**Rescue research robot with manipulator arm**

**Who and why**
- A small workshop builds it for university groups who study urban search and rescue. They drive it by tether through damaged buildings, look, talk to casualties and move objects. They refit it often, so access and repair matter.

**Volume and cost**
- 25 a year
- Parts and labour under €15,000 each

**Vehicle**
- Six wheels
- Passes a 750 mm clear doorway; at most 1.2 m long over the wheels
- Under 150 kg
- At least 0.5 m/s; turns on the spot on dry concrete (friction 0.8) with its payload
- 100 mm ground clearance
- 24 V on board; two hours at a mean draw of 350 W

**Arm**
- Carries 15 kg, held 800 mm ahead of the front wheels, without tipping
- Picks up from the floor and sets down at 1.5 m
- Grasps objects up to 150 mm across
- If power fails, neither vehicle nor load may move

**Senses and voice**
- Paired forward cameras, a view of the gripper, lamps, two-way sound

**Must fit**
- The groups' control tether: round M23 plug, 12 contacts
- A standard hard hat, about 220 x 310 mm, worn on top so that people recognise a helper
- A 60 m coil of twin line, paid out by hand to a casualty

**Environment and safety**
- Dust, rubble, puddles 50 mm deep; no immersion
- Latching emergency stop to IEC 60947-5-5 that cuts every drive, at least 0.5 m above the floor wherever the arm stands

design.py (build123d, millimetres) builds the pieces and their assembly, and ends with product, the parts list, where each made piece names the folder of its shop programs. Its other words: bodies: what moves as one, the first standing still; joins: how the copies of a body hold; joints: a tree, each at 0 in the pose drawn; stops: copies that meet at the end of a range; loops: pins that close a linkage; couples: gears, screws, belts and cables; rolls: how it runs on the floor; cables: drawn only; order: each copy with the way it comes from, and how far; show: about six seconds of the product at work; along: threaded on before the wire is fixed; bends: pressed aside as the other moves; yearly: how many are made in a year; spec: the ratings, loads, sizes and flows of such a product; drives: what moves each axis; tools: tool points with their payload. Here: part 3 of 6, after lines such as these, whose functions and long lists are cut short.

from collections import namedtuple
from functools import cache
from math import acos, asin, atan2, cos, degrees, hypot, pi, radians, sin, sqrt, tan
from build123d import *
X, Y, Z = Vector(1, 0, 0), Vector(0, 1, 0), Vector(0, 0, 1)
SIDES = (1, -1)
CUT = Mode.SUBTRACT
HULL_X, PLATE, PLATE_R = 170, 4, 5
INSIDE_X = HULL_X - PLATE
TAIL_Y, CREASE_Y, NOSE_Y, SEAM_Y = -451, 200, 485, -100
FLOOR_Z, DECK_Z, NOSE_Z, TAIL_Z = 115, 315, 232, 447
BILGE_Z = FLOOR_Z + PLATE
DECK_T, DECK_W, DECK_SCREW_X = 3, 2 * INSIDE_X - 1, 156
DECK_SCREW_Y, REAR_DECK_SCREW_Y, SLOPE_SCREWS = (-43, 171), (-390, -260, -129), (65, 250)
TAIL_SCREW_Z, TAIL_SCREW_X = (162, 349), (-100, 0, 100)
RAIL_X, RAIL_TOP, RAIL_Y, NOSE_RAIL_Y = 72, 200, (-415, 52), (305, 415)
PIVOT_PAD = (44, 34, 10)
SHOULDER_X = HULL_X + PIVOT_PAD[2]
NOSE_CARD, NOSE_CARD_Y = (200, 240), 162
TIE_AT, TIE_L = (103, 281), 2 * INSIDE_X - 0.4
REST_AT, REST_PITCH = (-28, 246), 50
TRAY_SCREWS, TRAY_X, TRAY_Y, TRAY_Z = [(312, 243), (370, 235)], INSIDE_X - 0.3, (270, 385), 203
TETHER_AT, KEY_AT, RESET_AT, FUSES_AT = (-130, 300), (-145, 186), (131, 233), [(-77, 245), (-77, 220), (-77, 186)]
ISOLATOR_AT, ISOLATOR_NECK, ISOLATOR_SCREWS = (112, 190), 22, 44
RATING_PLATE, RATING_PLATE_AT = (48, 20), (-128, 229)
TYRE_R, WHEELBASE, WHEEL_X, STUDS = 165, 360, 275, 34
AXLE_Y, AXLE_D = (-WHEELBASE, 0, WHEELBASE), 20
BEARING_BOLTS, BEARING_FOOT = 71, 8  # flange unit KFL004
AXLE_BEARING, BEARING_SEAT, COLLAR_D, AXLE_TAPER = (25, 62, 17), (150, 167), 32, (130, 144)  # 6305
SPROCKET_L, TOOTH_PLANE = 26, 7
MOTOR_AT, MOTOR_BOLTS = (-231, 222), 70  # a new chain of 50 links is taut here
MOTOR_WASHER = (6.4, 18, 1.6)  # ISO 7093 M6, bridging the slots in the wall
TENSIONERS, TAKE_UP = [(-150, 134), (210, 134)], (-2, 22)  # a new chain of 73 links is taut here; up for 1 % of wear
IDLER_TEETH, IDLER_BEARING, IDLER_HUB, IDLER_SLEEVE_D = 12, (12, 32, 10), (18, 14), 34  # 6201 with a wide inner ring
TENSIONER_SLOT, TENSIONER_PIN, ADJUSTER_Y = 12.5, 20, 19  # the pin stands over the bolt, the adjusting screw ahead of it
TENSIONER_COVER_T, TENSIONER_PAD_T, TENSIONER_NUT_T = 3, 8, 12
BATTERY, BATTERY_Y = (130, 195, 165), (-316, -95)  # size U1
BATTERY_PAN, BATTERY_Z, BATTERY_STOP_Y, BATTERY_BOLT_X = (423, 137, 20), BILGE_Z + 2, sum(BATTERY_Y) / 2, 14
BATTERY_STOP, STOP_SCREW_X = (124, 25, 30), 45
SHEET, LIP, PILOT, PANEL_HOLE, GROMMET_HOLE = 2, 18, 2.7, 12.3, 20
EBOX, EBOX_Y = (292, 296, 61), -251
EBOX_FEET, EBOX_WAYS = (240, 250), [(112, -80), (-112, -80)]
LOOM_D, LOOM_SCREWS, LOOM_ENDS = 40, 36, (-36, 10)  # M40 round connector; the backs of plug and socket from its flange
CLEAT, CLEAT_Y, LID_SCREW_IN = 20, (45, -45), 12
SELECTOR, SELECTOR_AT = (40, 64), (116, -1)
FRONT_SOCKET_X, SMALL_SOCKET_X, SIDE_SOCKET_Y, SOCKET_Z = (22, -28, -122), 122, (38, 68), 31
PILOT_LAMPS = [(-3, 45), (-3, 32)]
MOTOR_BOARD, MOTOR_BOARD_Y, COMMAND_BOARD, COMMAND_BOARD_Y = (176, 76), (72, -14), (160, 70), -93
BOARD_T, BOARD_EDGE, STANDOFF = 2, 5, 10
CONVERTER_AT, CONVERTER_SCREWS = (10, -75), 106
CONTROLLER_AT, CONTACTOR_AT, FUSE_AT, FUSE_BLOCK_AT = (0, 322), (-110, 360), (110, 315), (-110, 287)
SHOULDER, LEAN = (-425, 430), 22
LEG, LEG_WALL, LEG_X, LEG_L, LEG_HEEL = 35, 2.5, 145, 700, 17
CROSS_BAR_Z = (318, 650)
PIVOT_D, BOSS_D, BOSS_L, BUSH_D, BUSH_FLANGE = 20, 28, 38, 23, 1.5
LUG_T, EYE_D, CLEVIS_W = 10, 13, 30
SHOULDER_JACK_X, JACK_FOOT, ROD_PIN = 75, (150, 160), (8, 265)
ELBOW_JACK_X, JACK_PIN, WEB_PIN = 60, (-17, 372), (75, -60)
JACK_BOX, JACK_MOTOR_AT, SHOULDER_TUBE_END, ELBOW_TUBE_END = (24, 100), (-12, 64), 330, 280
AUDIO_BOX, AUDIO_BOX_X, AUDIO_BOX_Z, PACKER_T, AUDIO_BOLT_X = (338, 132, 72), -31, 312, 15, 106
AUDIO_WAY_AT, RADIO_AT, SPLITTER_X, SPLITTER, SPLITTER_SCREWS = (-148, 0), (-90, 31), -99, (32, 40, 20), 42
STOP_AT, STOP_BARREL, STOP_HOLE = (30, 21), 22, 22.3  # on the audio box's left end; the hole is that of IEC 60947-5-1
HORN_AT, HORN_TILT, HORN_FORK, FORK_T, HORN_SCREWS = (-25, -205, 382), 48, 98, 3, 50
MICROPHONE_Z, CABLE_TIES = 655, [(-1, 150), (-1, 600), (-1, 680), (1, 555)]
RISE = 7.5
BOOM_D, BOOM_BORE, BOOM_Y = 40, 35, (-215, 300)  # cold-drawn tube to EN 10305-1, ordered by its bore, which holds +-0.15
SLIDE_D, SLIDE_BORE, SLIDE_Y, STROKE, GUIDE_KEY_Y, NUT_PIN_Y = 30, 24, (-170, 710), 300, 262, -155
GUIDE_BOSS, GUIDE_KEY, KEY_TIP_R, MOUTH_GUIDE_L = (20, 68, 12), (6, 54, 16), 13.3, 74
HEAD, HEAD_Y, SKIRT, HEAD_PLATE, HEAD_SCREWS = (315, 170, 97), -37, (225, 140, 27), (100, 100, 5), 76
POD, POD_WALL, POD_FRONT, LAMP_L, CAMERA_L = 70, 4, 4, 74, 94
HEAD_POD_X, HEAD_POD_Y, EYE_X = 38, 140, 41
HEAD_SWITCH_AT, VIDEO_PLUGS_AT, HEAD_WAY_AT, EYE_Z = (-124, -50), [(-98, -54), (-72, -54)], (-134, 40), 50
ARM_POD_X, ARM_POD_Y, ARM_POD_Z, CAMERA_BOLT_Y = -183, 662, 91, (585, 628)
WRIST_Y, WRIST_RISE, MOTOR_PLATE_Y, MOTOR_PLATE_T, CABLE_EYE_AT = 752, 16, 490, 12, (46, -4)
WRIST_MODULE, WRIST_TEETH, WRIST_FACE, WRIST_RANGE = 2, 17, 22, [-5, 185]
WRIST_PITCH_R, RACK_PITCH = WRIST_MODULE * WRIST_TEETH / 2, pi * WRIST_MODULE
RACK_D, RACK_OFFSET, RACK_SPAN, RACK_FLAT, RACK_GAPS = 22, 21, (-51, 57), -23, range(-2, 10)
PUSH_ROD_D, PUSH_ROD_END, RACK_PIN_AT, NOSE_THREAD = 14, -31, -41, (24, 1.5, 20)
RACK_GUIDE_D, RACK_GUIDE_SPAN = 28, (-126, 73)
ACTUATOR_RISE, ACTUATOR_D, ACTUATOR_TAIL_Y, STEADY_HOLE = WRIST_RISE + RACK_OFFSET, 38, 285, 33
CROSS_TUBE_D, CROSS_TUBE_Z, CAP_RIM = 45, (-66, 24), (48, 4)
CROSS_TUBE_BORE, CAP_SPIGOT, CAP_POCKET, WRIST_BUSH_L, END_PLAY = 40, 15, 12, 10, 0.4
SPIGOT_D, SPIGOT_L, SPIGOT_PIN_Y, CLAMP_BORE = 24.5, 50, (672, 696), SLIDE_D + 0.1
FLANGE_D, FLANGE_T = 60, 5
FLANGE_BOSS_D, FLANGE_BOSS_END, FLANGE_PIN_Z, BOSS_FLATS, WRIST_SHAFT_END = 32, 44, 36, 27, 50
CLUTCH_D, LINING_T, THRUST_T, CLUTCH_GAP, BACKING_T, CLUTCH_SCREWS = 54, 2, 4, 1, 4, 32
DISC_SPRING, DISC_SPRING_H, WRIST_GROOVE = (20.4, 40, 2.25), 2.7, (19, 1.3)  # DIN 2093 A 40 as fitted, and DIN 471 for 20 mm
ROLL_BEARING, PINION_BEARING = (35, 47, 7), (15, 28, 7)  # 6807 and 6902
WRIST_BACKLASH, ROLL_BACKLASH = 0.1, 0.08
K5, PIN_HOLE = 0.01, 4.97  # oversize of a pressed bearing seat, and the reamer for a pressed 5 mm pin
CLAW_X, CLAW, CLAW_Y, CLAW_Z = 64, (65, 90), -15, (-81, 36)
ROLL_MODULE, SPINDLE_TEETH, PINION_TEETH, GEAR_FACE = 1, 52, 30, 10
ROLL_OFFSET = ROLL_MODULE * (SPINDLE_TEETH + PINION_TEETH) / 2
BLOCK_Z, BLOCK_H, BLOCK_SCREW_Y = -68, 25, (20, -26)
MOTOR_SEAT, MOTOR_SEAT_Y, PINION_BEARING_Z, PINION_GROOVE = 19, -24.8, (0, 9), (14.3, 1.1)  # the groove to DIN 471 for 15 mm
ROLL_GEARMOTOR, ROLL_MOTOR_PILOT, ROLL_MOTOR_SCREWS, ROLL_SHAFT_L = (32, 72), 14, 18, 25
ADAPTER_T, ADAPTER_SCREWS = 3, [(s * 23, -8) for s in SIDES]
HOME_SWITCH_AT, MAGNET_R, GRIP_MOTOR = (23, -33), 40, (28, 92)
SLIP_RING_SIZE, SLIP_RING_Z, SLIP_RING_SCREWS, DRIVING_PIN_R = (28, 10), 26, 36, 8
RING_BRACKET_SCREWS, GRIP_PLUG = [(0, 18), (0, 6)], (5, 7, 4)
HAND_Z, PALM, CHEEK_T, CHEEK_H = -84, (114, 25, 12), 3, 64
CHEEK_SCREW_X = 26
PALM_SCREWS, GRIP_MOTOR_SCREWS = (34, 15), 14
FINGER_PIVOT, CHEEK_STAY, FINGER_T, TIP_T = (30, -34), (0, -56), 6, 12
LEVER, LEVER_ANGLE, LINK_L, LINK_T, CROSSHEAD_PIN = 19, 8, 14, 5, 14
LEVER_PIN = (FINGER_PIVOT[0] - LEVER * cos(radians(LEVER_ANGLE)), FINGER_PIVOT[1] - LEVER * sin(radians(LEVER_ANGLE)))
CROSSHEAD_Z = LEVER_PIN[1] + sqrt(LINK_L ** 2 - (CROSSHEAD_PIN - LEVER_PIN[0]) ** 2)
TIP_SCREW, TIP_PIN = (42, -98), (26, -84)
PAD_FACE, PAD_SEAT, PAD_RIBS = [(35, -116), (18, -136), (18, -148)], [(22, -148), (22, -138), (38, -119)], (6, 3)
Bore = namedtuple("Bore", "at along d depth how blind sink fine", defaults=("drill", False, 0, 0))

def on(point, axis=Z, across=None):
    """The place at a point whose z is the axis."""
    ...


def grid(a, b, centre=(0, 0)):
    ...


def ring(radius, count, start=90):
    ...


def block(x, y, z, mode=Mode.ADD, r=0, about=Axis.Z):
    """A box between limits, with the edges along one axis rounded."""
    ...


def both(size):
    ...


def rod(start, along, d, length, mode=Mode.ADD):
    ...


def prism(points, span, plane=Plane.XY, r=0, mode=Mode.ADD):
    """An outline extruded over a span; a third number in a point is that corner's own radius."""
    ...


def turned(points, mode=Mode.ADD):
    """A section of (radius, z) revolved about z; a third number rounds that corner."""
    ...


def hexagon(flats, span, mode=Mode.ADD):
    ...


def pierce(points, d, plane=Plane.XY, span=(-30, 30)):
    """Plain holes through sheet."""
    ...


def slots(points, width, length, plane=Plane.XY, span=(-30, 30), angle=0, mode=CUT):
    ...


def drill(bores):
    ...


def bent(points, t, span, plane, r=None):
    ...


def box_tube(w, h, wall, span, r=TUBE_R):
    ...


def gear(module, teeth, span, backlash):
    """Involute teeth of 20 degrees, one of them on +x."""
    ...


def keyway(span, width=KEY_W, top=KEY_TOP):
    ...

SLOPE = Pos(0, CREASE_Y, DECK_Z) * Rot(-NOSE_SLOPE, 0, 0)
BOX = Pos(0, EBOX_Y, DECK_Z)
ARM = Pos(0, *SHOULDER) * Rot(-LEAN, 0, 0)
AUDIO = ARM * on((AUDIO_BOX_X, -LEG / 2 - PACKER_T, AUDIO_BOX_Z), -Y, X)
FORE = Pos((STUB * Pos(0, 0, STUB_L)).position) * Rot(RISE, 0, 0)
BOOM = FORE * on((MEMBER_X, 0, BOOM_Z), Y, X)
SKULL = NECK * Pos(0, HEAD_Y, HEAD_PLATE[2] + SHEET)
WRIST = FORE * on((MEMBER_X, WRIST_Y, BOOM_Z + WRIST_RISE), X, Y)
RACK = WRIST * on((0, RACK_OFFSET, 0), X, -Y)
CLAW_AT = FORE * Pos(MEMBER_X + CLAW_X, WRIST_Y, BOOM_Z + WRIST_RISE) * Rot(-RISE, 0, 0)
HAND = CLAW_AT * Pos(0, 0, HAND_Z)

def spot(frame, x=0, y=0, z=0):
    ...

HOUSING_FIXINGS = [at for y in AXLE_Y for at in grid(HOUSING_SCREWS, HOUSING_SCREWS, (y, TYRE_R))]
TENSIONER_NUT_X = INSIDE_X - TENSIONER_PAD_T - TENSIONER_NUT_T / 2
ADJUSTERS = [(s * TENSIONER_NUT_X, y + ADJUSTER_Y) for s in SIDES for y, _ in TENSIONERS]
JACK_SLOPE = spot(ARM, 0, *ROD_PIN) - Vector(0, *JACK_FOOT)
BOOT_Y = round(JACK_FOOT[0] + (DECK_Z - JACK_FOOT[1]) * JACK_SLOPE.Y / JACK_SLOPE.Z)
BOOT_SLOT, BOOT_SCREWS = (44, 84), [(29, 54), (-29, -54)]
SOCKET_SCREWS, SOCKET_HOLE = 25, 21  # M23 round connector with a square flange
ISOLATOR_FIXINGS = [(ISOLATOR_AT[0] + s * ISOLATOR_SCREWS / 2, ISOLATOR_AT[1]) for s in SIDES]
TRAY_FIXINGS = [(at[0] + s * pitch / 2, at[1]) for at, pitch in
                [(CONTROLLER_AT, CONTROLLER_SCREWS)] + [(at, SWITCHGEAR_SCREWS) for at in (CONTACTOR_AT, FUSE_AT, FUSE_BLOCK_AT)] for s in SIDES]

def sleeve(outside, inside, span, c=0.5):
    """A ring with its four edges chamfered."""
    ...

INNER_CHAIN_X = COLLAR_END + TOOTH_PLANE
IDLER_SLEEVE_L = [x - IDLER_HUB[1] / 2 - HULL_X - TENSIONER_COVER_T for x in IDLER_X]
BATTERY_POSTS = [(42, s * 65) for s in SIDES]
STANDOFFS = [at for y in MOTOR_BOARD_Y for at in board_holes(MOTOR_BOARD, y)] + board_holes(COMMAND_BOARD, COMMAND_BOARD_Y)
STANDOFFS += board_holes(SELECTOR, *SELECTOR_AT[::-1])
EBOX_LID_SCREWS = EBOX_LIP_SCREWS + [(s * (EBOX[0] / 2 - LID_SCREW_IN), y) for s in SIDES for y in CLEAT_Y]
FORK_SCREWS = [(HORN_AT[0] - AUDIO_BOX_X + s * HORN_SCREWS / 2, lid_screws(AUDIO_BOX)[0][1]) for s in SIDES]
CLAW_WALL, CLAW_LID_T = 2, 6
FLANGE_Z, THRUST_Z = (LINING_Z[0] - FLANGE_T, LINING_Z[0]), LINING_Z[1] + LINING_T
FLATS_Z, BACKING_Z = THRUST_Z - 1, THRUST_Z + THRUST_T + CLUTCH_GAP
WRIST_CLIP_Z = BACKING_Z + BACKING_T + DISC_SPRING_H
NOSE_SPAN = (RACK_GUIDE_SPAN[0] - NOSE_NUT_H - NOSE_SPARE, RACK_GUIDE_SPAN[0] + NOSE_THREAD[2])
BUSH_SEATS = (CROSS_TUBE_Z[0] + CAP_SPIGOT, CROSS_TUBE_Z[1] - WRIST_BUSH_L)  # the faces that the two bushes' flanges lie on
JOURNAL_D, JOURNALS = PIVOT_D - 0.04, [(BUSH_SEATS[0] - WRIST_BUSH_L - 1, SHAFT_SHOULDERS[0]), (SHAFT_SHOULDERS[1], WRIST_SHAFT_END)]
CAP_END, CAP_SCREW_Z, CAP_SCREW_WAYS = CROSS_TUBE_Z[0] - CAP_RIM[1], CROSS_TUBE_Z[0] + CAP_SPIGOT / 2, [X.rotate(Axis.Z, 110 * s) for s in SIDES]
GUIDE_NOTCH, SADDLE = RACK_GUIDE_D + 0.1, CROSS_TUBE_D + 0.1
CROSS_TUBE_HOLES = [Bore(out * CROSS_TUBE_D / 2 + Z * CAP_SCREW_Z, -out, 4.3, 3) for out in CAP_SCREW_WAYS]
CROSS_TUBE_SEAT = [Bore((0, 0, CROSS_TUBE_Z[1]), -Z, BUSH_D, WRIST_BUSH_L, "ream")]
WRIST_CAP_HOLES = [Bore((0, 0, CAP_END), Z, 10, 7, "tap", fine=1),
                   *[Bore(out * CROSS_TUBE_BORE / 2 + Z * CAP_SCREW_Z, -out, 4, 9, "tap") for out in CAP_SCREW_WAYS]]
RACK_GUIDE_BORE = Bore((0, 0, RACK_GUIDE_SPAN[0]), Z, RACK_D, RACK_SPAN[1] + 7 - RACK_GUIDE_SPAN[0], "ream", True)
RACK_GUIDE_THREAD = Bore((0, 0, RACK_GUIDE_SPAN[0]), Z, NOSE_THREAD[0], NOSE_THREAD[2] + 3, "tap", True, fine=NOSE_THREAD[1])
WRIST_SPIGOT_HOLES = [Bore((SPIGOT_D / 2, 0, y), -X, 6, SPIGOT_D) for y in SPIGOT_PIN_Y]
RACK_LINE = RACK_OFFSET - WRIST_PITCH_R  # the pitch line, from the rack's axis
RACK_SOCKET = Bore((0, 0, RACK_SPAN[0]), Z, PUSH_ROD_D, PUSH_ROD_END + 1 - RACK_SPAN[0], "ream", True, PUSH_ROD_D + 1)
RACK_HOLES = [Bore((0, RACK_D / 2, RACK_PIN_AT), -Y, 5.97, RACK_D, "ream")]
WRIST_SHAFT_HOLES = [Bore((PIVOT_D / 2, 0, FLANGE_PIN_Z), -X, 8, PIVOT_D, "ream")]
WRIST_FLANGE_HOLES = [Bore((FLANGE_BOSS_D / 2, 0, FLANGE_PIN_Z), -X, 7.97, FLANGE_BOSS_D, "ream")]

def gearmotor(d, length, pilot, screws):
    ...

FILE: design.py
def make_grip_motor():
    with BuildPart() as p:
        tail = -GRIP_MOTOR[1]
        gearmotor(*GRIP_MOTOR, 12, GRIP_MOTOR_SCREWS)
        block(both(GRIP_PLUG[0] - 1), both(GRIP_PLUG[1] - 1), (tail, tail + 4), CUT)  # socket
        rod((DRIVING_PIN_R, 0, tail), Z, 3, 6, CUT)
    return p.part


def make_wrist_actuator():
    """Its nose is screwed into the rack's guide until the rack's teeth face the pinion squarely, and a nut locks it there."""
    with BuildPart() as p:
        tail, boom, front = ACTUATOR_TAIL_Y - WRIST_Y, BOOM_Y[1] + 6 - WRIST_Y, MOTOR_PLATE_Y - 5 - WRIST_Y
        r, tube, nose, (shoulder, end) = ACTUATOR_D / 2, RACK_GUIDE_D / 2, NOSE_THREAD[0] / 2, NOSE_SPAN
        turned([(0, tail), (15.5, tail, 2), (15.5, boom), (r, boom + 2), (r, front, 2), (tube, front), (tube, shoulder), (nose, shoulder),
                (nose, end - 1), (nose - 1, end), (0, end)])
        pierce([(0, 0)], PUSH_ROD_D + 0.1, span=(front, end))
    return p.part


def make_wrist_actuator_rod():
    with BuildPart() as p:
        rod((0, 0, PUSH_ROD_END), -Z, PUSH_ROD_D - 0.1, 175)
        chamfer(p.edges().sort_by(Axis.Z)[-1], 1)
        pierce([(0, RACK_PIN_AT)], 6.1, Plane.XZ)
    return p.part


def make_wrist_rack():
    with BuildPart() as p:
        r, (tail, nose), flank = RACK_D / 2 - 0.05, RACK_SPAN, tan(radians(20))
        root, tip = RACK_LINE - 1.25 * WRIST_MODULE, RACK_LINE + WRIST_MODULE
        turned([(0, tail), (r - 1, tail), (r, tail + 1), (r, nose - 1), (r - 1, nose), (0, nose)])
        block((tip, RACK_D), both(RACK_D), (RACK_FLAT, nose), CUT)
        gap = [(x, s * (RACK_PITCH / 4 + WRIST_BACKLASH / 2 + (x - RACK_LINE) * flank)) for x, s in ((root, -1), (tip, -1), (tip, 1), (root, 1))]
        for k in RACK_GAPS:
            prism([(x, z + k * RACK_PITCH) for x, z in gap], both(RACK_D), Plane.XZ, mode=CUT)
        drill([RACK_SOCKET] + RACK_HOLES)
    return p.part


def make_rack_guide():
    with BuildPart() as p:
        r, (mouth, nose) = RACK_GUIDE_D / 2, RACK_GUIDE_SPAN
        turned([(0, mouth), (r, mouth), (r, nose - 6), (r - 8, nose), (0, nose)])
        drill([RACK_GUIDE_BORE, RACK_GUIDE_THREAD])
        pierce([(RACK_OFFSET, 0)], CROSS_TUBE_BORE, Plane.XZ)  # window for the pinion
    return p.part


def make_cross_tube():
    with BuildPart() as p:
        r, bore, (mouth, end) = CROSS_TUBE_D / 2, CROSS_TUBE_BORE / 2, CROSS_TUBE_Z
        turned([(bore + 0.5, mouth), (r, mouth), (r, end - 2), (20, end - 2), (20, end), (0, end), (0, BUSH_SEATS[1]), (bore, BUSH_SEATS[1]),
                (bore, mouth + 0.5)])  # the step at its end carries the O-ring
        pierce([(RACK_OFFSET, 0)], GUIDE_NOTCH, Plane.YZ)
        drill(CROSS_TUBE_SEAT + CROSS_TUBE_HOLES)
    return p.part


def make_wrist_spigot():
    with BuildPart() as p:
        r, shoulder = SPIGOT_D / 2 - 0.02, SLIDE_Y[1]
        turned([(0, shoulder - SPIGOT_L), (r - 1, shoulder - SPIGOT_L), (r, shoulder - SPIGOT_L + 1), (r, shoulder), (SLIDE_D / 2, shoulder),
                (SLIDE_D / 2, WRIST_Y), (0, WRIST_Y)])
        pierce([(-WRIST_RISE, WRIST_Y)], SADDLE, Plane.YZ)
        drill(WRIST_SPIGOT_HOLES)
    return p.part


def make_wrist_cap():
    with BuildPart() as p:
        rim, spigot, seat, face = CAP_RIM[0] / 2, CROSS_TUBE_BORE / 2 - 0.03, BUSH_D / 2, BUSH_SEATS[0]
        turned([(0, CAP_END), (rim - 1, CAP_END), (rim, CAP_END + 1), (rim, CROSS_TUBE_Z[0]), (spigot, CROSS_TUBE_Z[0]), (spigot, face - 0.5),
                (spigot - 0.5, face), (seat + 0.5, face), (seat, face - 0.5), (seat, face - CAP_POCKET), (0, face - CAP_POCKET)])
        drill(WRIST_CAP_HOLES)
    return p.part


def make_grease_nipple():
    with BuildPart() as p:
        turned([(0, -5.5), (5, -5.5), (5, 0), (2.5, 5), (2.2, 8), (3.2, 9.5), (2, 12), (0, 12)])
        hexagon(11, (0, 5))
    return p.part


def make_wrist_shaft(journal=JOURNAL_D):
    with BuildPart() as p:
        r, ((start, inner), (outer, end)) = journal / 2, JOURNALS
        gear(WRIST_MODULE, WRIST_TEETH, both(WRIST_FACE), WRIST_BACKLASH)
        root, near = WRIST_GROOVE[0] / 2, WRIST_CLIP_Z - 0.1
        turned([(0, start), (r - 1, start), (r, start + 1), (r, inner), (14, inner), (14, outer), (r, outer), (r, near), (root, near),
                (root, near + WRIST_GROOVE[1]), (r, near + WRIST_GROOVE[1]), (r, end - 0.4), (r - 0.4, end), (0, end)])
        drill(WRIST_SHAFT_HOLES)
    return p.part


def make_wrist_flange():
    with BuildPart() as p:
        bore, boss, r, (back, face), end = PIVOT_D / 2, FLANGE_BOSS_D / 2 - 0.1, FLANGE_D / 2, FLANGE_Z, FLANGE_BOSS_END
        turned([(bore, back + 0.5), (bore + 0.5, back), (r - 0.5, back), (r, back + 0.5), (r, face), (boss, face), (boss, end - 1), (boss - 1, end),
                (bore + 0.5, end), (bore, end - 0.5)])
        for s in SIDES:  # flats that drive the thrust ring
            block(both(FLANGE_BOSS_D), (s * BOSS_FLATS / 2, s * FLANGE_BOSS_D), (FLATS_Z, end), CUT)
        drill(WRIST_FLANGE_HOLES)
    return p.part


def make_thrust_ring():
    with BuildPart() as p:
        rod((0, 0, 0), Z, CLUTCH_D, THRUST_T)
        with BuildSketch():
            Circle(FLANGE_BOSS_D / 2 + 0.1)
            Rectangle(CLUTCH_D, BOSS_FLATS + 0.25, mode=Mode.INTERSECT)
        extrude(amount=THRUST_T, mode=CUT)
    return p.part


def make_disc_spring():
    with BuildPart() as p:
        bore, outside, t = DISC_SPRING
        turned([(outside / 2, 0), (outside / 2, t), (bore / 2, DISC_SPRING_H), (bore / 2, DISC_SPRING_H - t)])
    return p.part


# ================================================================ claw
DRIVER_HOLE = 8  # plugged holes opposite the clutch's set screws
CLAW_INSIDE = [size - 2 * CLAW_WALL - 0.4 for size in CLAW]  # what slides into the raw tube
CLAW_LID_Z, BLOCK_SCREW_Z, CLAW_WAY_X, CLAW_WAY_Z = CLAW_Z[1] - CLAW_LID_T / 2, BLOCK_Z + BLOCK_H / 2, 19, 19
CLAW_LID_SCREWS = [(Vector(CLAW[0] / 2, 16), X), (Vector(-16, -CLAW[1] / 2), -Y)]  # on the outboard and the rear wall
CLAW_HOUSING_HOLES = [Bore((CLAW_WAY_X, -CLAW[1] / 2, CLAW_WAY_Z), Y, 12, CLAW_WALL),
                      *[Bore((CLAW[0] / 2, *at), -X, DRIVER_HOLE, CLAW_WALL) for at in grid(CLUTCH_SCREWS, CLUTCH_SCREWS, (-CLAW_Y, 0))],
                      *[Bore((CLAW[0] / 2, y - CLAW_Y, z), -X, 4, CLAW_WALL) for y, z in RING_BRACKET_SCREWS],
                      *[Bore((s * CLAW[0] / 2, y - CLAW_Y, BLOCK_SCREW_Z), X * -s, 5.5, CLAW_WALL) for s in SIDES for y in BLOCK_SCREW_Y],
                      *[Bore(at + Z * CLAW_LID_Z, -out, 3.4, CLAW_WALL) for at, out in CLAW_LID_SCREWS]]
CLAW_LID_HOLES = [Bore(at - out * (CLAW[0] - CLAW_INSIDE[0]) / 2, -out, 3, 8, "tap", True) for at, out in CLAW_LID_SCREWS]
BACKING_PLATE_HOLES = [Bore((*at, BACKING_T), -Z, 4, BACKING_T, "tap") for at in grid(CLUTCH_SCREWS, CLUTCH_SCREWS)]
GRIP_MOTOR_TAIL = HAND_Z + GRIP_MOTOR[1]
ADAPTER_HOLES = [Bore((0, 0, ADAPTER_T), -Z, ROLL_MOTOR_PILOT, ADAPTER_T),
                 *[Bore((*at, 0), Z, 3.4, ADAPTER_T, sink=6.7) for at in grid(ROLL_MOTOR_SCREWS, ROLL_MOTOR_SCREWS)]]
ROLL_BLOCK_HOLES = [*[Bore((s * CLAW_INSIDE[0] / 2, y, BLOCK_H / 2), X * -s, 5, 9.5, "tap", True) for s in SIDES for y in BLOCK_SCREW_Y],
                    *[Bore((x, y - ROLL_OFFSET, MOTOR_SEAT), -Z, 4, 11, "tap", True) for x, y in ADAPTER_SCREWS],
                    Bore((*HOME_SWITCH_AT, BLOCK_H), -Z, 5.1, BLOCK_H)]
ROLL_SPINDLE_HOLES = [Bore((*at, HAND_Z), Z, 4, 10, "tap", True) for at in grid(*PALM_SCREWS)]
GEAR_Z = (BLOCK_Z - 1 - GEAR_FACE, BLOCK_Z - 1)
PALM_RECESS = 4.5
PALM_HOLES = [Bore((0, 0, 0), -Z, 12, PALM[2], "ream"), Bore((MAGNET_R, 0, 0), -Z, 6.1, 3, blind=True),
              *[Bore((*at, 0), -Z, 4.5, PALM[2]) for at in grid(*PALM_SCREWS)],
              *[Bore((*at, -PALM[2]), Z, 7.6, PALM_RECESS, "flat") for at in grid(*PALM_SCREWS)],
              *[Bore((*at, 0), -Z, 3.4, PALM[2]) for at in grid(GRIP_MOTOR_SCREWS, GRIP_MOTOR_SCREWS)],
              *[Bore((*at, -PALM[2]), Z, 6, PALM_RECESS, "flat") for at in grid(GRIP_MOTOR_SCREWS, GRIP_MOTOR_SCREWS)],
              *[Bore((s * CHEEK_SCREW_X, PALM[1] / 2, -PALM[2] / 2), -Y, 4, PALM[1], "tap") for s in SIDES]]
STAYS = [FINGER_PIVOT, (-FINGER_PIVOT[0], FINGER_PIVOT[1]), CHEEK_STAY]
CHEEK_HOLES = [Bore((s * CHEEK_SCREW_X, -PALM[2] / 2, CHEEK_T), -Z, 4.5, CHEEK_T, sink=9) for s in SIDES]
CROSSHEAD = (2 * CROSSHEAD_PIN + 10, TIP_T - 0.6, 14)
CROSSHEAD_SLOT = (LINK_T + 0.6, CROSSHEAD_PIN - 5.4)  # width, and the centre of its round end
CROSSHEAD_HOLES = [Bore((0, 0, CROSSHEAD[2] / 2), -Z, 8, CROSSHEAD[2], "tap"),
                   *[Bore((s * CROSSHEAD_PIN, CROSSHEAD[1] / 2, 0), -Y, PIN_HOLE, CROSSHEAD[1], "ream") for s in SIDES]]
FINGER_LINK_HOLES = [Bore((x, 0, LINK_T / 2), -Z, 5.1, LINK_T) for x in (0, LINK_L)]
FINGER_PLATE_HOLES = [Bore((*at, FINGER_T / 2), -Z, d, FINGER_T, how) for at, d, how in
                      ((FINGER_PIVOT, 10, "ream"), (LEVER_PIN, PIN_HOLE, "ream"), (TIP_PIN, PIN_HOLE, "ream"), (TIP_SCREW, 5.3, "drill"))]
FINGER_TIP_HOLES = [Bore((*TIP_PIN, TIP_T / 2), -Z, 5, TIP_T, "ream"), Bore((*TIP_SCREW, TIP_T / 2), -Z, 5.3, TIP_T)]


def make_claw_housing():
    with BuildPart() as p:
        box_tube(*CLAW, CLAW_WALL, CLAW_Z)
        pierce([(-CLAW_Y, 0)], FLANGE_BOSS_D, Plane.YZ.offset(-CLAW[0] / 2))
        drill(CLAW_HOUSING_HOLES)
    return p.part


def make_claw_floor():
    with BuildPart() as p:
        block(both(CLAW[0]), both(CLAW[1]), (-SHEET, 0), r=3)
        pierce([(0, -CLAW_Y)], 48)
    return p.part


def make_claw_lid():
    with BuildPart() as p:
        block(both(CLAW_INSIDE[0]), both(CLAW_INSIDE[1]), both(CLAW_LID_T), r=2)
        drill(CLAW_LID_HOLES)
    return p.part


def make_backing_plate():
    with BuildPart() as p:
        rod((0, 0, 0), Z, CLUTCH_D, BACKING_T)
        pierce([(0, 0)], FLANGE_BOSS_D + 0.2)
        drill(BACKING_PLATE_HOLES)
    return p.part


def make_hole_plug():
    with BuildPart() as p:
        r = DRIVER_HOLE / 2 + 0.1
        turned([(0, -3), (r - 0.6, -3), (r, -CLAW_WALL), (r, 0), (r + 1, 0), (r + 0.5, 0.8), (0, 0.8)])
    return p.part


def make_slip_ring_bracket():
    with BuildPart() as p:  # it hangs on the claw's wall, so that the lid comes off without any lead
        wall = CLAW[0] / 2 - CLAW_WALL - SHEET
        bent([(0, SLIP_RING_Z), (wall, SLIP_RING_Z), (wall, 0)], SHEET, both(20), Plane.XZ)
        block(both(16), both(SLIP_RING_SCREWS + 10), (SLIP_RING_Z, SLIP_RING_Z + SHEET), r=3)
        pierce(ring(SLIP_RING_SCREWS / 2, 2), 3.6, Plane.XY.offset(SLIP_RING_Z))
        pierce(RING_BRACKET_SCREWS, PILOT, Plane.YZ.offset(wall))
    return p.part


def make_slip_ring():
    with BuildPart() as p:
        slots([(0, 0)], 16, SLIP_RING_SCREWS + 10, span=(-4, 0), angle=90, mode=Mode.ADD)
        rod((0, 0, 0), -Z, *SLIP_RING_SIZE)
        pierce([(0, 0)], 20.1, span=(-SLIP_RING_SIZE[1], -3))
        pierce(ring(SLIP_RING_SCREWS / 2, 2), 3)
    return p.part


def make_slip_ring_rotor():
    with BuildPart() as p:  # a pin on the grip motor's tail runs loose in its fork
        face = -SLIP_RING_SIZE[1]
        turned([(0, -3), (10, -3), (10, face), (4, face), (4, face - 3), (0, face - 3)])
        block((0, DRIVING_PIN_R + 3), both(7), (face - 3, face - 1))
        slots([(DRIVING_PIN_R + 2, 0)], 3.3, 9, span=(face - 3, face - 1))
    return p.part


def make_grip_plug():
    with BuildPart() as p:
        block(both(GRIP_PLUG[0]), both(GRIP_PLUG[1]), (0, GRIP_PLUG[2]), r=0.5)
        block(both(GRIP_PLUG[0] - 0.96), both(GRIP_PLUG[1] - 0.96), (-3.5, 0))
    return p.part


def make_home_switch():
    with BuildPart() as p:
        rod((0, 0, 0), Z, 7, 4)
        rod((0, 0, 0), -Z, 5, BLOCK_Z + BLOCK_H - CLAW_Z[0] - 1)
    return p.part


def roll_block_outline():
    with BuildSketch() as outline:
        with Locations((0, CLAW_Y)):
            RectangleRounded(*CLAW_INSIDE, 3)
    return outline.sketch


def make_roll_block():
    with BuildPart() as p:
        extrude(roll_block_outline(), BLOCK_H)
        _, seat, deep = ROLL_BEARING
        for d, span in ((seat - 3, (0, BLOCK_H)), (seat, (0, deep)), (seat, (BLOCK_H - deep, BLOCK_H))):
            pierce([(0, 0)], d, span=span)
        block(both(CLAW[0]), (-CLAW[1], MOTOR_SEAT_Y), (MOTOR_SEAT, BLOCK_H), CUT)
        _, seat, deep = PINION_BEARING
        for d, span in ((seat - 3, (0, MOTOR_SEAT)), (seat, (0, deep)), (seat, (PINION_BEARING_Z[1], MOTOR_SEAT))):
            pierce([(0, -ROLL_OFFSET)], d, span=span)
        drill(ROLL_BLOCK_HOLES)
    return p.part

def make_motor_adapter():
    with BuildPart() as p:  # it floats on its two screws until the motor's shaft has centred it in the pinion
        r = ROLL_GEARMOTOR[0] / 2
        prism([(-29, -r), (29, -r), (29, 0), (r, 0), (r, r - 0.5), (-r, r - 0.5), (-r, 0), (-29, 0)], (0, ADAPTER_T), r=2)
        pierce(ADAPTER_SCREWS, 4.5)
        drill(ADAPTER_HOLES)
    return p.part


def make_roll_spindle():
    with BuildPart() as p:
        top, seat = BLOCK_Z + BLOCK_H, (ROLL_BEARING[0] + K5) / 2
        gear(ROLL_MODULE, SPINDLE_TEETH, GEAR_Z, ROLL_BACKLASH)
        turned([(0, HAND_Z), (23, HAND_Z), (23, GEAR_Z[0]), (19, GEAR_Z[0]), (19, BLOCK_Z), (seat, BLOCK_Z), (seat, top), (16.5, top),
                (16.5, top + 1.6), (seat, top + 1.6), (seat, top + 4), (17, top + 4.5), (0, top + 4.5)])
        pierce([(0, 0)], 28.4, span=(HAND_Z, 0))
        drill(ROLL_SPINDLE_HOLES)
    return p.part


PINION_BORE, PINION_KEYWAY, PINION_KEY_L = 8, (3, 5.4), 20  # for the gearhead's 3 x 3 key, DIN 6885
PINION_SEAT = (BLOCK_Z, BLOCK_Z + PINION_BEARING_Z[1] + PINION_BEARING[2])
PINION_SPAN = (GEAR_Z[0], BLOCK_Z + MOTOR_SEAT - 0.5)


def make_roll_pinion():
    """Its hub runs in two bearings of its own, so that the gearhead's shaft carries torque alone."""
    with BuildPart() as p:
        (start, end), (foot, top), seat, (root, width) = PINION_SEAT, PINION_SPAN, (PINION_BEARING[0] + K5) / 2, PINION_GROOVE
        gear(ROLL_MODULE, PINION_TEETH, GEAR_Z, ROLL_BACKLASH)
        turned([(0, GEAR_Z[1]), (9, GEAR_Z[1]), (9, start), (seat, start), (seat, end), (root / 2, end), (root / 2, end + width),
                (seat, end + width), (seat, top - 0.3), (seat - 0.3, top), (0, top)])
        drill([Bore((0, 0, top), -Z, PINION_BORE, top - foot, "ream", sink=PINION_BORE + 1)])
        keyway(PINION_SPAN, *PINION_KEYWAY)
    return p.part


def make_roll_motor_shaft():
    with BuildPart() as p:
        width, top = PINION_KEYWAY
        rod((0, 0, -16), Z, PINION_BORE - 0.04, 16 + ROLL_SHAFT_L)
        block((0, top - 0.2), both(width), (ROLL_SHAFT_L - 1 - PINION_KEY_L, ROLL_SHAFT_L - 1))
    return p.part


def make_grip_screw():
    with BuildPart() as p:
        rod((0, 0, -16), Z, 8, 60)
    return p.part


def make_palm():
    with BuildPart() as p:
        block(both(PALM[0]), both(PALM[1]), (-PALM[2], 0))
        drill(PALM_HOLES)
    return p.part


def make_cheek():
    with BuildPart() as p:
        x = PALM[0] / 2
        prism([(-x, 0, 1), (-x, -CHEEK_H, 2), (-12, -CHEEK_H), (0, -CHEEK_H - 4, 12), (12, -CHEEK_H), (x, -CHEEK_H, 2), (x, 0, 1)], (0, CHEEK_T))
        pierce(STAYS, 6.3)
        drill(CHEEK_HOLES)
    return p.part


def make_crosshead():
    with BuildPart() as p:
        Box(*CROSSHEAD)
        width, end = CROSSHEAD_SLOT
        slots([(s * (end + 10), 0) for s in SIDES], width, 20 + width)
        drill(CROSSHEAD_HOLES)
    return p.part


def make_finger_link():
    with BuildPart() as p:
        slots([(LINK_L / 2, 0)], 9, LINK_L + 9, span=both(LINK_T), mode=Mode.ADD)
        drill(FINGER_LINK_HOLES)
    return p.part


def make_finger_plate():
    with BuildPart() as p:
        prism([(5, -32, 5), (22, -23, 6), (43, -23, 9), (51, -64, 20), (53, -116), (35, -116), (8, -83, 2), (24, -66, 4), (21, -46, 4), (5, -42, 5)],
              both(FINGER_T))
        drill(FINGER_PLATE_HOLES)
    return p.part


def make_finger_tip():
    with BuildPart() as p:  # the toe under the pad's seat takes the load off the glue
        prism([(22, -76, 3), (51, -84, 3), (53, -116), (50, -138, 30), (20, -154, 2), (20, PAD_SEAT[0][1]), *PAD_SEAT, PAD_FACE[0], (14, -86, 3)],
              both(TIP_T))
        drill(FINGER_TIP_HOLES)
    return p.part


def make_finger_pad():
    with BuildPart() as p:
        prism(PAD_FACE + PAD_SEAT, both(TIP_T))
        for a, b, ribs in zip(PAD_FACE, PAD_FACE[1:], PAD_RIBS):
            pierce([Vector(a) + (Vector(b) - Vector(a)) * (k / ribs) for k in range(1, ribs)], 1.6)
    return p.part


def make_finger_sleeve():
    with BuildPart() as p:
        sleeve(9.94, 6.2, both(PALM[1]), 0.3)
    return p.part


# ================================================================ standard parts
CAP_HEAD = {3: 5.5, 4: 7, 5: 8.5, 6: 10}
BUTTON_HEAD = {3: 5.7, 4: 7.6, 5: 9.5, 6: 10.5, 8: 14}
FLATS = {5: 8, 6: 10, 8: 13, 10: 16, 12: 18, 16: 24, 24: 36}
CLINCH = {3: (4.2, 6.3, 1.5), 5: (6.4, 8.7, 2)}
LOCKNUT_H = {5: (4.7, 6.2), 6: (5.2, 7), 8: (6.8, 9.2), 16: (14.8, 19.6)}


def shank(d, length):
    return [(0, -length), (d / 2 - 0.4, -length), (d / 2, 0.4 - length)]


@cache
def make_cap_screw(d, length):
    with BuildPart() as p:
        r = CAP_HEAD[d] / 2
        turned(shank(d, length) + [(d / 2, 0), (r, 0), (r, 0.9 * d), (0.9 * r, d), (0, d)])
        hexagon(0.8 * d, (0.45 * d, d), CUT)
    return p.part


@cache
def make_button_screw(d, length):
    with BuildPart() as p:
        r, h = BUTTON_HEAD[d] / 2, 0.55 * d
        turned(shank(d, length) + [(d / 2, 0), (r, 0), (r, 0.15 * h), (0.9 * r, 0.4 * h), (0.45 * r, h), (0, h)])
        hexagon(0.6 * d, (0.3 * h, h), CUT)
    return p.part


def make_sunk_screw(d, length):
    with BuildPart() as p:
        turned(shank(d, length) + [(d / 2, -0.62 * d), (1.12 * d, 0), (0, 0)])
        hexagon(0.6 * d, (-0.44 * d, 0), CUT)
    return p.part


@cache
def make_bolt(d, length):
    with BuildPart() as p:
        turned(shank(d, length) + [(d / 2, 0), (0, 0)])
        hexagon(FLATS[d], (0, 0.65 * d))
    return p.part


def make_set_screw(d, length):
    with BuildPart() as p:
        turned(shank(d, length) + [(d / 2, 0), (0, 0)])
        hexagon(d / 2, (-0.45 * d, 0), CUT)
    return p.part


@cache
def make_tapping_screw():
    with BuildPart() as p:
        turned([(0, -9.5), (0.35, -9.5), (1.75, -6.7), (1.75, 0), (3.3, 0), (3.3, 1.7), (2.25, 2.9), (0, 2.9)])
        block(both(3.6), both(0.8), (1.4, 3), CUT)
        block(both(0.8), both(3.6), (1.4, 3), CUT)
    return p.part


@cache
def make_locknut(d):
    with BuildPart() as p:
        hexagon(FLATS[d], (0, LOCKNUT_H[d][0]))
        rod((0, 0, 0), Z, 0.9 * FLATS[d], LOCKNUT_H[d][1])
        pierce([(0, 0)], d)
    return p.part


def make_panel_nut(d=12):
    with BuildPart() as p:
        hexagon(FLATS[d], (0, d / 2))
        pierce([(0, 0)], d)
    return p.part


def make_washer(bore, outside, t):
    with BuildPart() as p:
        turned([(bore / 2, 0), (outside / 2, 0), (outside / 2, t), (bore / 2, t)])
    return p.part


def make_clip(bore, outside, t, gap):
    with BuildPart() as p:
        turned([(bore / 2, 0), (outside / 2, 0), (outside / 2, t), (bore / 2, t)])
        block((0, outside), both(gap), (0, t), CUT)
    return p.part


def make_clinch_nut(d=5):
    with BuildPart() as p:
        neck, body, h = CLINCH[d]
        turned([(d / 2, -0.9), (neck / 2, -0.9), (neck / 2, 0), (body / 2, 0), (body / 2, h), (d / 2, h)])
    return p.part


def make_dowel(d, length):
    with BuildPart() as p:
        rod((0, 0, 0), Z, d, length)
        chamfer(p.edges().filter_by(GeomType.CIRCLE), 0.5)
    return p.part


def make_spring_pin(d, length):
    with BuildPart() as p:
        sleeve(d + 0.1, 0.6 * d, both(length), 0.4)
        block((0, d), both(0.6), both(length), CUT)
    return p.part


def make_o_ring(bore, cord):
    with BuildPart() as p:
        Torus((bore + cord) / 2, cord / 2)
    return p.part


def make_magnet():
    with BuildPart() as p:
        rod((0, 0, 0), Z, 6, 3)
    return p.part


def make_inner_ring(bore, outside, width):
    with BuildPart() as p:
        sleeve(bore + 0.32 * (outside - bore), bore, (0, width), 0.3)
    return p.part


def make_outer_ring(bore, outside, width):
    with BuildPart() as p:
        sleeve(outside, bore + 0.32 * (outside - bore) + 0.2, (0, width), 0.3)
    return p.part


# ================================================================ where the copies stand
HERE, OVER = Location(), Rot(180, 0, 0)
ACROSS = on((0, 0, 0), X, Y)  # lays a flat piece's x and y on a link's y and z


def at_points(frame, points, z=0, up=1):
    return [frame * Pos(*at, z) * (HERE if up > 0 else OVER) for at in points]


def on_walls(points, x, out=1, frame=HERE):
    return [frame * on((s * x, *at), X * (s * out), Z) for s in SIDES for at in points]


def lifted(places, z, up=1):
    return [place * Pos(0, 0, z) * (HERE if up > 0 else OVER) for place in places]


def laid_across(places):
    return [Pos(place.position) * ACROSS for place in places]


AXLES = on_walls([(y, TYRE_R) for y in AXLE_Y], 0)  # right rear, middle, front, then the left
BEARINGS, AXLE_BEARINGS = lifted(AXLES, RAIL_X + PLATE), lifted(AXLES, BEARING_SEAT[0])
BEARING_FIXINGS = [unit * Pos(0, s * BEARING_BOLTS / 2) for unit in BEARINGS for s in SIDES]
MOTOR_SHAFTS = on_walls([MOTOR_AT], INSIDE_X)
MOTOR_FIXINGS = on_walls(grid(MOTOR_BOLTS, MOTOR_BOLTS, MOTOR_AT), HULL_X)
REAR, MIDDLE, FRONT = [(y, TYRE_R) for y in AXLE_Y]
COVER_FACES = on_walls(TENSIONERS, HULL_X + TENSIONER_COVER_T)  # right rear and front, then the left
IDLERS = [face * Pos(0, 0, length + IDLER_HUB[1] / 2) for face, length in zip(COVER_FACES, 2 * IDLER_SLEEVE_L)]
TAIL = on((0, TAIL_Y, 0), -Y, X)
NOSE_TRAY = Pos(0, 0, TRAY_Z + SHEET)
BOX_LID = BOX * Pos(0, 0, EBOX[2])
CONVERTER_FIXINGS = [(CONVERTER_AT[0] + s * CONVERTER_SCREWS / 2, CONVERTER_AT[1]) for s in SIDES]
BOOT_PLATES = [Pos(s * SHOULDER_JACK_X, BOOT_Y, DECK_Z) for s in SIDES]
SOCKETS = [TAIL * Pos(*TETHER_AT, PLATE)] + [BOX * on((x, EBOX[1] / 2, SOCKET_Z), Y, Z) for x in FRONT_SOCKET_X]
LOOM_SOCKETS = at_points(BOX, EBOX_WAYS, SHEET)
LOOM_FIXINGS = [at for socket in LOOM_SOCKETS for at in at_points(socket, grid(LOOM_SCREWS, LOOM_SCREWS))]
SMALL_SOCKETS = on_walls([(y, SOCKET_Z) for y in SIDE_SOCKET_Y], EBOX[0] / 2, frame=BOX) + [BOX * on((SMALL_SOCKET_X, EBOX[1] / 2, SOCKET_Z), Y, X)]
ELBOW_JACK_LINE = spot(FORE, 0, *WEB_PIN) - spot(ARM, 0, *JACK_PIN)
SHOULDER_JACKS = [on((s * SHOULDER_JACK_X, *JACK_FOOT), JACK_SLOPE, X) for s in SIDES]
ELBOW_JACKS = [on(spot(ARM, s * ELBOW_JACK_X, *JACK_PIN), ELBOW_JACK_LINE, X) for s in SIDES]
JACKS = SHOULDER_JACKS + ELBOW_JACKS
JACK_EYES = lifted(SHOULDER_JACKS, JACK_SLOPE.length) + lifted(ELBOW_JACKS, ELBOW_JACK_LINE.length)
JACK_MOTOR = on((-32, *JACK_MOTOR_AT), -X)
CLEVIS_PINS = [eye * on((-s * CLEVIS_W / 2, 0, 0), X * s, Y) for eye, s in zip(JACKS + JACK_EYES, SIDES * 4)]
EXTENSION_DRIVE = BOOM * Pos(0, 0, BOOM_Y[0] - JACK_BOX[1])
SLIDE_KEY = BOOM * on((0, KEY_TIP_R, GUIDE_KEY_Y), Y, X)
PIVOTS = on_walls([(0, 0)], 0, frame=ARM) + on_walls([(0, 0)], 0, frame=FORE)
SPLITTER_FOOT = ARM * on((SPLITTER_X, LEG / 2, CROSS_BAR_Z[0]), Y, X)
SHAFT_ENDS = lifted(PIVOTS[:2], SHOULDER_X) + lifted(PIVOTS[2:], HULL_X)
AUDIO_LID = AUDIO * Pos(0, 0, AUDIO_BOX[2])
STOP = AUDIO * on((-AUDIO_BOX[0] / 2, *STOP_AT), -X, Y)
HORN_FOOT = AUDIO_LID * Pos(HORN_AT[0] - AUDIO_BOX_X, FORK_SCREWS[0][1], SHEET)
HORN = ARM * on(HORN_AT, Y.rotate(Axis.X, HORN_TILT), X)
MICROPHONE = ARM * on((LEG_X + LEG / 2, 0, MICROPHONE_Z), X, Y)
ELBOW_HUB = FORE * on((0, 0, 0), X, -Z)
HEAD_BOX = SKULL * Rot(0, 0, 90)
HEAD_LID = HEAD_BOX * Pos(0, 0, HEAD[2])
HEAD_PODS = [SKULL * on((s * HEAD_POD_X, HEAD_POD_Y, HEAD[2] + SHEET + POD / 2), Y, X) for s in SIDES]
ARM_PODS = [FORE * on((ARM_POD_X, ARM_POD_Y, z), Y, Z) for z in (ARM_POD_Z + POD, ARM_POD_Z)]
LAMP_PODS, CAMERA_PODS = [HEAD_PODS[0], ARM_PODS[0]], [HEAD_PODS[1], ARM_PODS[1]]
BEZELS = lifted(LAMP_PODS + ARM_PODS[1:], POD_FRONT)
EYES = [SKULL * on((s * EYE_X, HEAD[0] / 2 - SHEET, EYE_Z), Y, X) for s in SIDES]
FACE = SKULL * on((0, HEAD[0] / 2, 0), Y, -X)
MOTOR_PLATE = BOOM * Pos(0, 0, MOTOR_PLATE_Y)
CLAW_CONNECTOR = FORE * on((166, 599, 30), (6, 5, -6))
WRIST_SHAFT = WRIST * Rot(0, 0, 90 - RISE)
RACK_AT = RACK * Pos(0, 0, radians(RISE) * WRIST_PITCH_R)
SLIP_RING = CLAW_AT * Pos(0, 0, SLIP_RING_Z)
ROLL_BLOCK = CLAW_AT * Pos(0, 0, BLOCK_Z)
ROLL_BEARINGS = [ROLL_BLOCK, ROLL_BLOCK * Pos(0, 0, BLOCK_H - 7)]
PINION_BEARINGS = [ROLL_BLOCK * Pos(0, -ROLL_OFFSET, z) for z in PINION_BEARING_Z]
ADAPTER = ROLL_BLOCK * Pos(0, -ROLL_OFFSET, MOTOR_SEAT)
ROLL_MOTOR = ADAPTER * Pos(0, 0, ADAPTER_T) * OVER
FINGERS = [HAND * Rot(0, 0, turn) * Rot(90, 0, 0) for turn in (0, 180)]
LINK_ANGLE = degrees(atan2(CROSSHEAD_Z - LEVER_PIN[1], CROSSHEAD_PIN - LEVER_PIN[0]))

AT = {
    # hull
    "Hull side": [Pos(s * (HULL_X - PLATE / 2), 0, 0) for s in SIDES],
    "Pivot pad": [on((s * HULL_X, *SHOULDER), X * s, Y) for s in SIDES],
    "Shoulder set screw": [on((s * (HULL_X + PIVOT_PAD[2] / 2), SHOULDER[0] + PIVOT_D / 2 + 11.97, SHOULDER[1]), Y) for s in SIDES],
    "Hull floor": [HERE],
    "Tail cap": [HERE],
    "Inner rail": [Pos(s * (RAIL_X + PLATE / 2), 0, 0) for s in SIDES],
    "Nose rail": [Pos(s * (RAIL_X + PLATE / 2), 0, 0) for s in SIDES],
    "Deck ledge": [Pos(s * DECK_SCREW_X, 0, DECK_Z - DECK_T) for s in SIDES],
    "Nose ledge": [SLOPE * Pos(s * DECK_SCREW_X, 0, -DECK_T) for s in SIDES],
    "Tail bar": [Pos(0, TAIL_Y, TAIL_SCREW_Z[0])],
    "Battery stop": [Pos(0, BATTERY_STOP_Y, BATTERY_Z)],
    "Battery stop screw": at_points(HERE, [(s * STOP_SCREW_X, BATTERY_STOP_Y) for s in SIDES], FLOOR_Z, -1),
    "Jack beam": [Pos(0, JACK_FOOT[0], BILGE_Z)],
    "Jack foot": [Pos(s * SHOULDER_JACK_X, *JACK_FOOT) * ACROSS for s in SIDES],
    "Tie rod": [on((0, *TIE_AT), X)],
    "Tie rod bolt": on_walls([TIE_AT], HULL_X),
    "Motor rest": [on((s * INSIDE_X, *REST_AT), X * -s, Y) for s in SIDES],
    "Motor rest screw": on_walls([(REST_AT[0] + s * REST_PITCH / 2, REST_AT[1]) for s in SIDES], HULL_X),
    "Nose deck": [SLOPE],
    "Nose card": [SLOPE * Pos(0, NOSE_CARD_Y)],
    "Middle deck": [Pos(0, 0, DECK_Z)],
    "Rear deck": [Pos(0, 0, DECK_Z)],
    "Front deck screw": [frame * Pos(s * DECK_SCREW_X, y) for frame, row in ((Pos(0, 0, DECK_Z), DECK_SCREW_Y), (SLOPE, SLOPE_SCREWS)) for s in SIDES for y in row],
    "Rear deck screw": [Pos(s * DECK_SCREW_X, y, DECK_Z) for s in SIDES for y in REAR_DECK_SCREW_Y],
    "Rear deck nut": at_points(BOX, grid(*EBOX_FEET), -DECK_T, -1) + at_points(TAIL, [(x, TAIL_SCREW_Z[1]) for x in TAIL_SCREW_X], -DECK_T, -1),
    "Boot plate": BOOT_PLATES,
    "Boot plate screw": [at for plate in BOOT_PLATES for at in at_points(plate, BOOT_SCREWS, SHEET)],
    "Rear plate": [TAIL],
    "Rear plate screw": at_points(TAIL, [(x, z) for x in TAIL_SCREW_X for z in TAIL_SCREW_Z], PLATE),
    "Rating plate": at_points(TAIL, [RATING_PLATE_AT], PLATE),
    "Bearing housing": AXLES,
    "Axle bearing outer": AXLE_BEARINGS,
    "Housing circlip": lifted(AXLE_BEARINGS, -0.05, -1),
    "Housing screw with thread lock": on_walls(HOUSING_FIXINGS, HULL_X),
    "Bearing flange": BEARINGS,
    "Bearing screw with thread lock": lifted(BEARING_FIXINGS, -PLATE, -1),
    "Bearing nut": lifted(BEARING_FIXINGS, BEARING_FOOT),
    "Right drive motor": [on((INSIDE_X, *MOTOR_AT), X, -Z)],
    "Left drive motor": [on((-INSIDE_X, *MOTOR_AT), -X, Z)],
    "Drive motor washer": MOTOR_FIXINGS,
    "Drive motor screw with thread lock": lifted(MOTOR_FIXINGS, MOTOR_WASHER[2]),
    "Motor chain": [Pos(s * INNER_CHAIN_X, 0, 0) for s in SIDES],
    "Rear chain": [Pos(s * (INNER_CHAIN_X + SPROCKET_L), 0, 0) for s in SIDES],
    "Front chain": [Pos(s * INNER_CHAIN_X, 0, 0) for s in SIDES],
    "Tensioner": IDLERS,
    "Tensioner hub": IDLERS,
    "Tensioner sleeve": COVER_FACES[::2],
    "Short tensioner sleeve": COVER_FACES[1::2],
    "Tensioner cover": laid_across(lifted(COVER_FACES, -TENSIONER_COVER_T / 2)),
    "Tensioner pad": laid_across(on_walls(TENSIONERS, INSIDE_X - TENSIONER_PAD_T / 2)),
    "Tensioner bolt": lifted(IDLERS[::2], IDLER_HUB[1] / 2),
    "Short tensioner bolt": lifted(IDLERS[1::2], IDLER_HUB[1] / 2),
    "Tensioner nut": laid_across(on_walls(TENSIONERS, TENSIONER_NUT_X)),
    "Tensioner pin": [face * Pos(TENSIONER_PIN, 0, -12) for face in COVER_FACES],
    "Tensioner screw": at_points(HERE, ADJUSTERS, BILGE_Z + 6, -1),
    "Battery pan": [Pos(0, BATTERY_STOP_Y, BILGE_Z) * Rot(0, 0, 90)],
    "Battery liner": [Pos(0, BATTERY_STOP_Y, BATTERY_Z)],
    "Battery": [Pos(0, y, BATTERY_Z) for y in BATTERY_Y],
    "Battery clamp": [Pos(0, BATTERY_STOP_Y, BATTERY_Z + BATTERY[2])],
    "Battery bolt": [Pos(s * BATTERY_BOLT_X, BATTERY_STOP_Y, BATTERY_Z + BATTERY[2] + 8) for s in SIDES],
    "Terminal cover": [Pos(0, BATTERY_Y[n], BATTERY_Z + BATTERY[2]) * Pos(*BATTERY_POSTS[k]) * Rot(0, 0, 180 * k) for n, k in ((0, 0), (1, 1), (1, 0))],
    "Nose tray": [HERE],
    "Nose tray nut": on_walls(TRAY_SCREWS, TRAY_X - SHEET, -1) + at_points(NOSE_TRAY, TRAY_FIXINGS, -SHEET, -1),
    "Nose tray screw": on_walls(TRAY_SCREWS, HULL_X),
    "Drive controller": [NOSE_TRAY * Pos(*CONTROLLER_AT)],
    "Contactor": [NOSE_TRAY * Pos(*CONTACTOR_AT)],
    "Main fuse": [NOSE_TRAY * Pos(*FUSE_AT)],
    "Fuse block": [NOSE_TRAY * Pos(*FUSE_BLOCK_AT)],
    "Switchgear screw": at_points(NOSE_TRAY, TRAY_FIXINGS, 3),
    "Logic fuse holder": at_points(TAIL, FUSES_AT[:1], PLATE),
    "Fuse holder": at_points(TAIL, FUSES_AT[1:2], PLATE),
    "Charger fuse holder": at_points(TAIL, FUSES_AT[2:], PLATE),
    "Key switch": at_points(TAIL, [KEY_AT], PLATE),
    "Reset button": at_points(TAIL, [RESET_AT], PLATE),
    "Isolator": at_points(TAIL, [ISOLATOR_AT]),
    "Isolator screw": at_points(TAIL, ISOLATOR_FIXINGS, PLATE),
    "Rear panel nut": at_points(TAIL, [*FUSES_AT, KEY_AT, RESET_AT], 0, -1),
    "Tether socket": SOCKETS[:1],
    "Claw socket": SOCKETS[1:2],
    "Arm socket": SOCKETS[2:3],
    "Charging socket": SOCKETS[3:],
    "Socket screw": [at for socket in SOCKETS for at in at_points(socket, grid(SOCKET_SCREWS, SOCKET_SCREWS), 2)] + lifted(LOOM_FIXINGS, 2),
    "Tether plug": SOCKETS[:1],
    "Claw plug": SOCKETS[1:2],
    "Arm plug": SOCKETS[2:3],
    "Transmitter socket": SMALL_SOCKETS[:1],
    "Converter socket": SMALL_SOCKETS[1:2],
    "Audio socket": SMALL_SOCKETS[2:3],
    "Accessory socket": SMALL_SOCKETS[3:4],
    "Service socket": SMALL_SOCKETS[4:],
    "Small socket nut": lifted(SMALL_SOCKETS, -SHEET, -1),
    "Transmitter plug": SMALL_SOCKETS[:1],
    "Converter plug": SMALL_SOCKETS[1:2],
    "Audio plug": SMALL_SOCKETS[2:3],
    "Accessory plug": SMALL_SOCKETS[3:4],
    "Electronics box": [BOX],
    "Lid cleat": [BOX * Rot(0, 0, turn) * Pos(EBOX[0] / 2, y, EBOX[2]) for turn in (0, 180) for y in CLEAT_Y],
    "Socket nut": [at for socket in SOCKETS[1:] for at in at_points(socket, grid(SOCKET_SCREWS, SOCKET_SCREWS), -SHEET, -1)] + lifted(LOOM_FIXINGS, -SHEET, -1),
    "Signal loom socket": LOOM_SOCKETS[:1],
    "Signal loom plug": LOOM_SOCKETS[:1],
    "Loom socket": LOOM_SOCKETS[1:],
    "Loom plug": LOOM_SOCKETS[1:],
    "Pilot lamp": [BOX * on((x, EBOX[1] / 2 - SHEET - 1, z), Y, X) for x, z in PILOT_LAMPS],
    "Electronics box screw": at_points(BOX, grid(*EBOX_FEET), SHEET),
    "Standoff": at_points(BOX, STANDOFFS),
    "Motor board": at_points(BOX, [(0, y) for y in MOTOR_BOARD_Y], STANDOFF),
    "Command board": at_points(BOX, [(0, COMMAND_BOARD_Y)], STANDOFF),
    "Video selector": at_points(BOX, [SELECTOR_AT], STANDOFF),
    "Board screw": at_points(BOX, STANDOFFS, STANDOFF + BOARD_T),
    "Electronics lid": [BOX_LID],
    "Electronics lid screw": at_points(BOX_LID, EBOX_LID_SCREWS, SHEET),
    "Converter": at_points(BOX_LID, [CONVERTER_AT], SHEET),
    "Converter nut": at_points(BOX_LID, CONVERTER_FIXINGS, 0, -1),
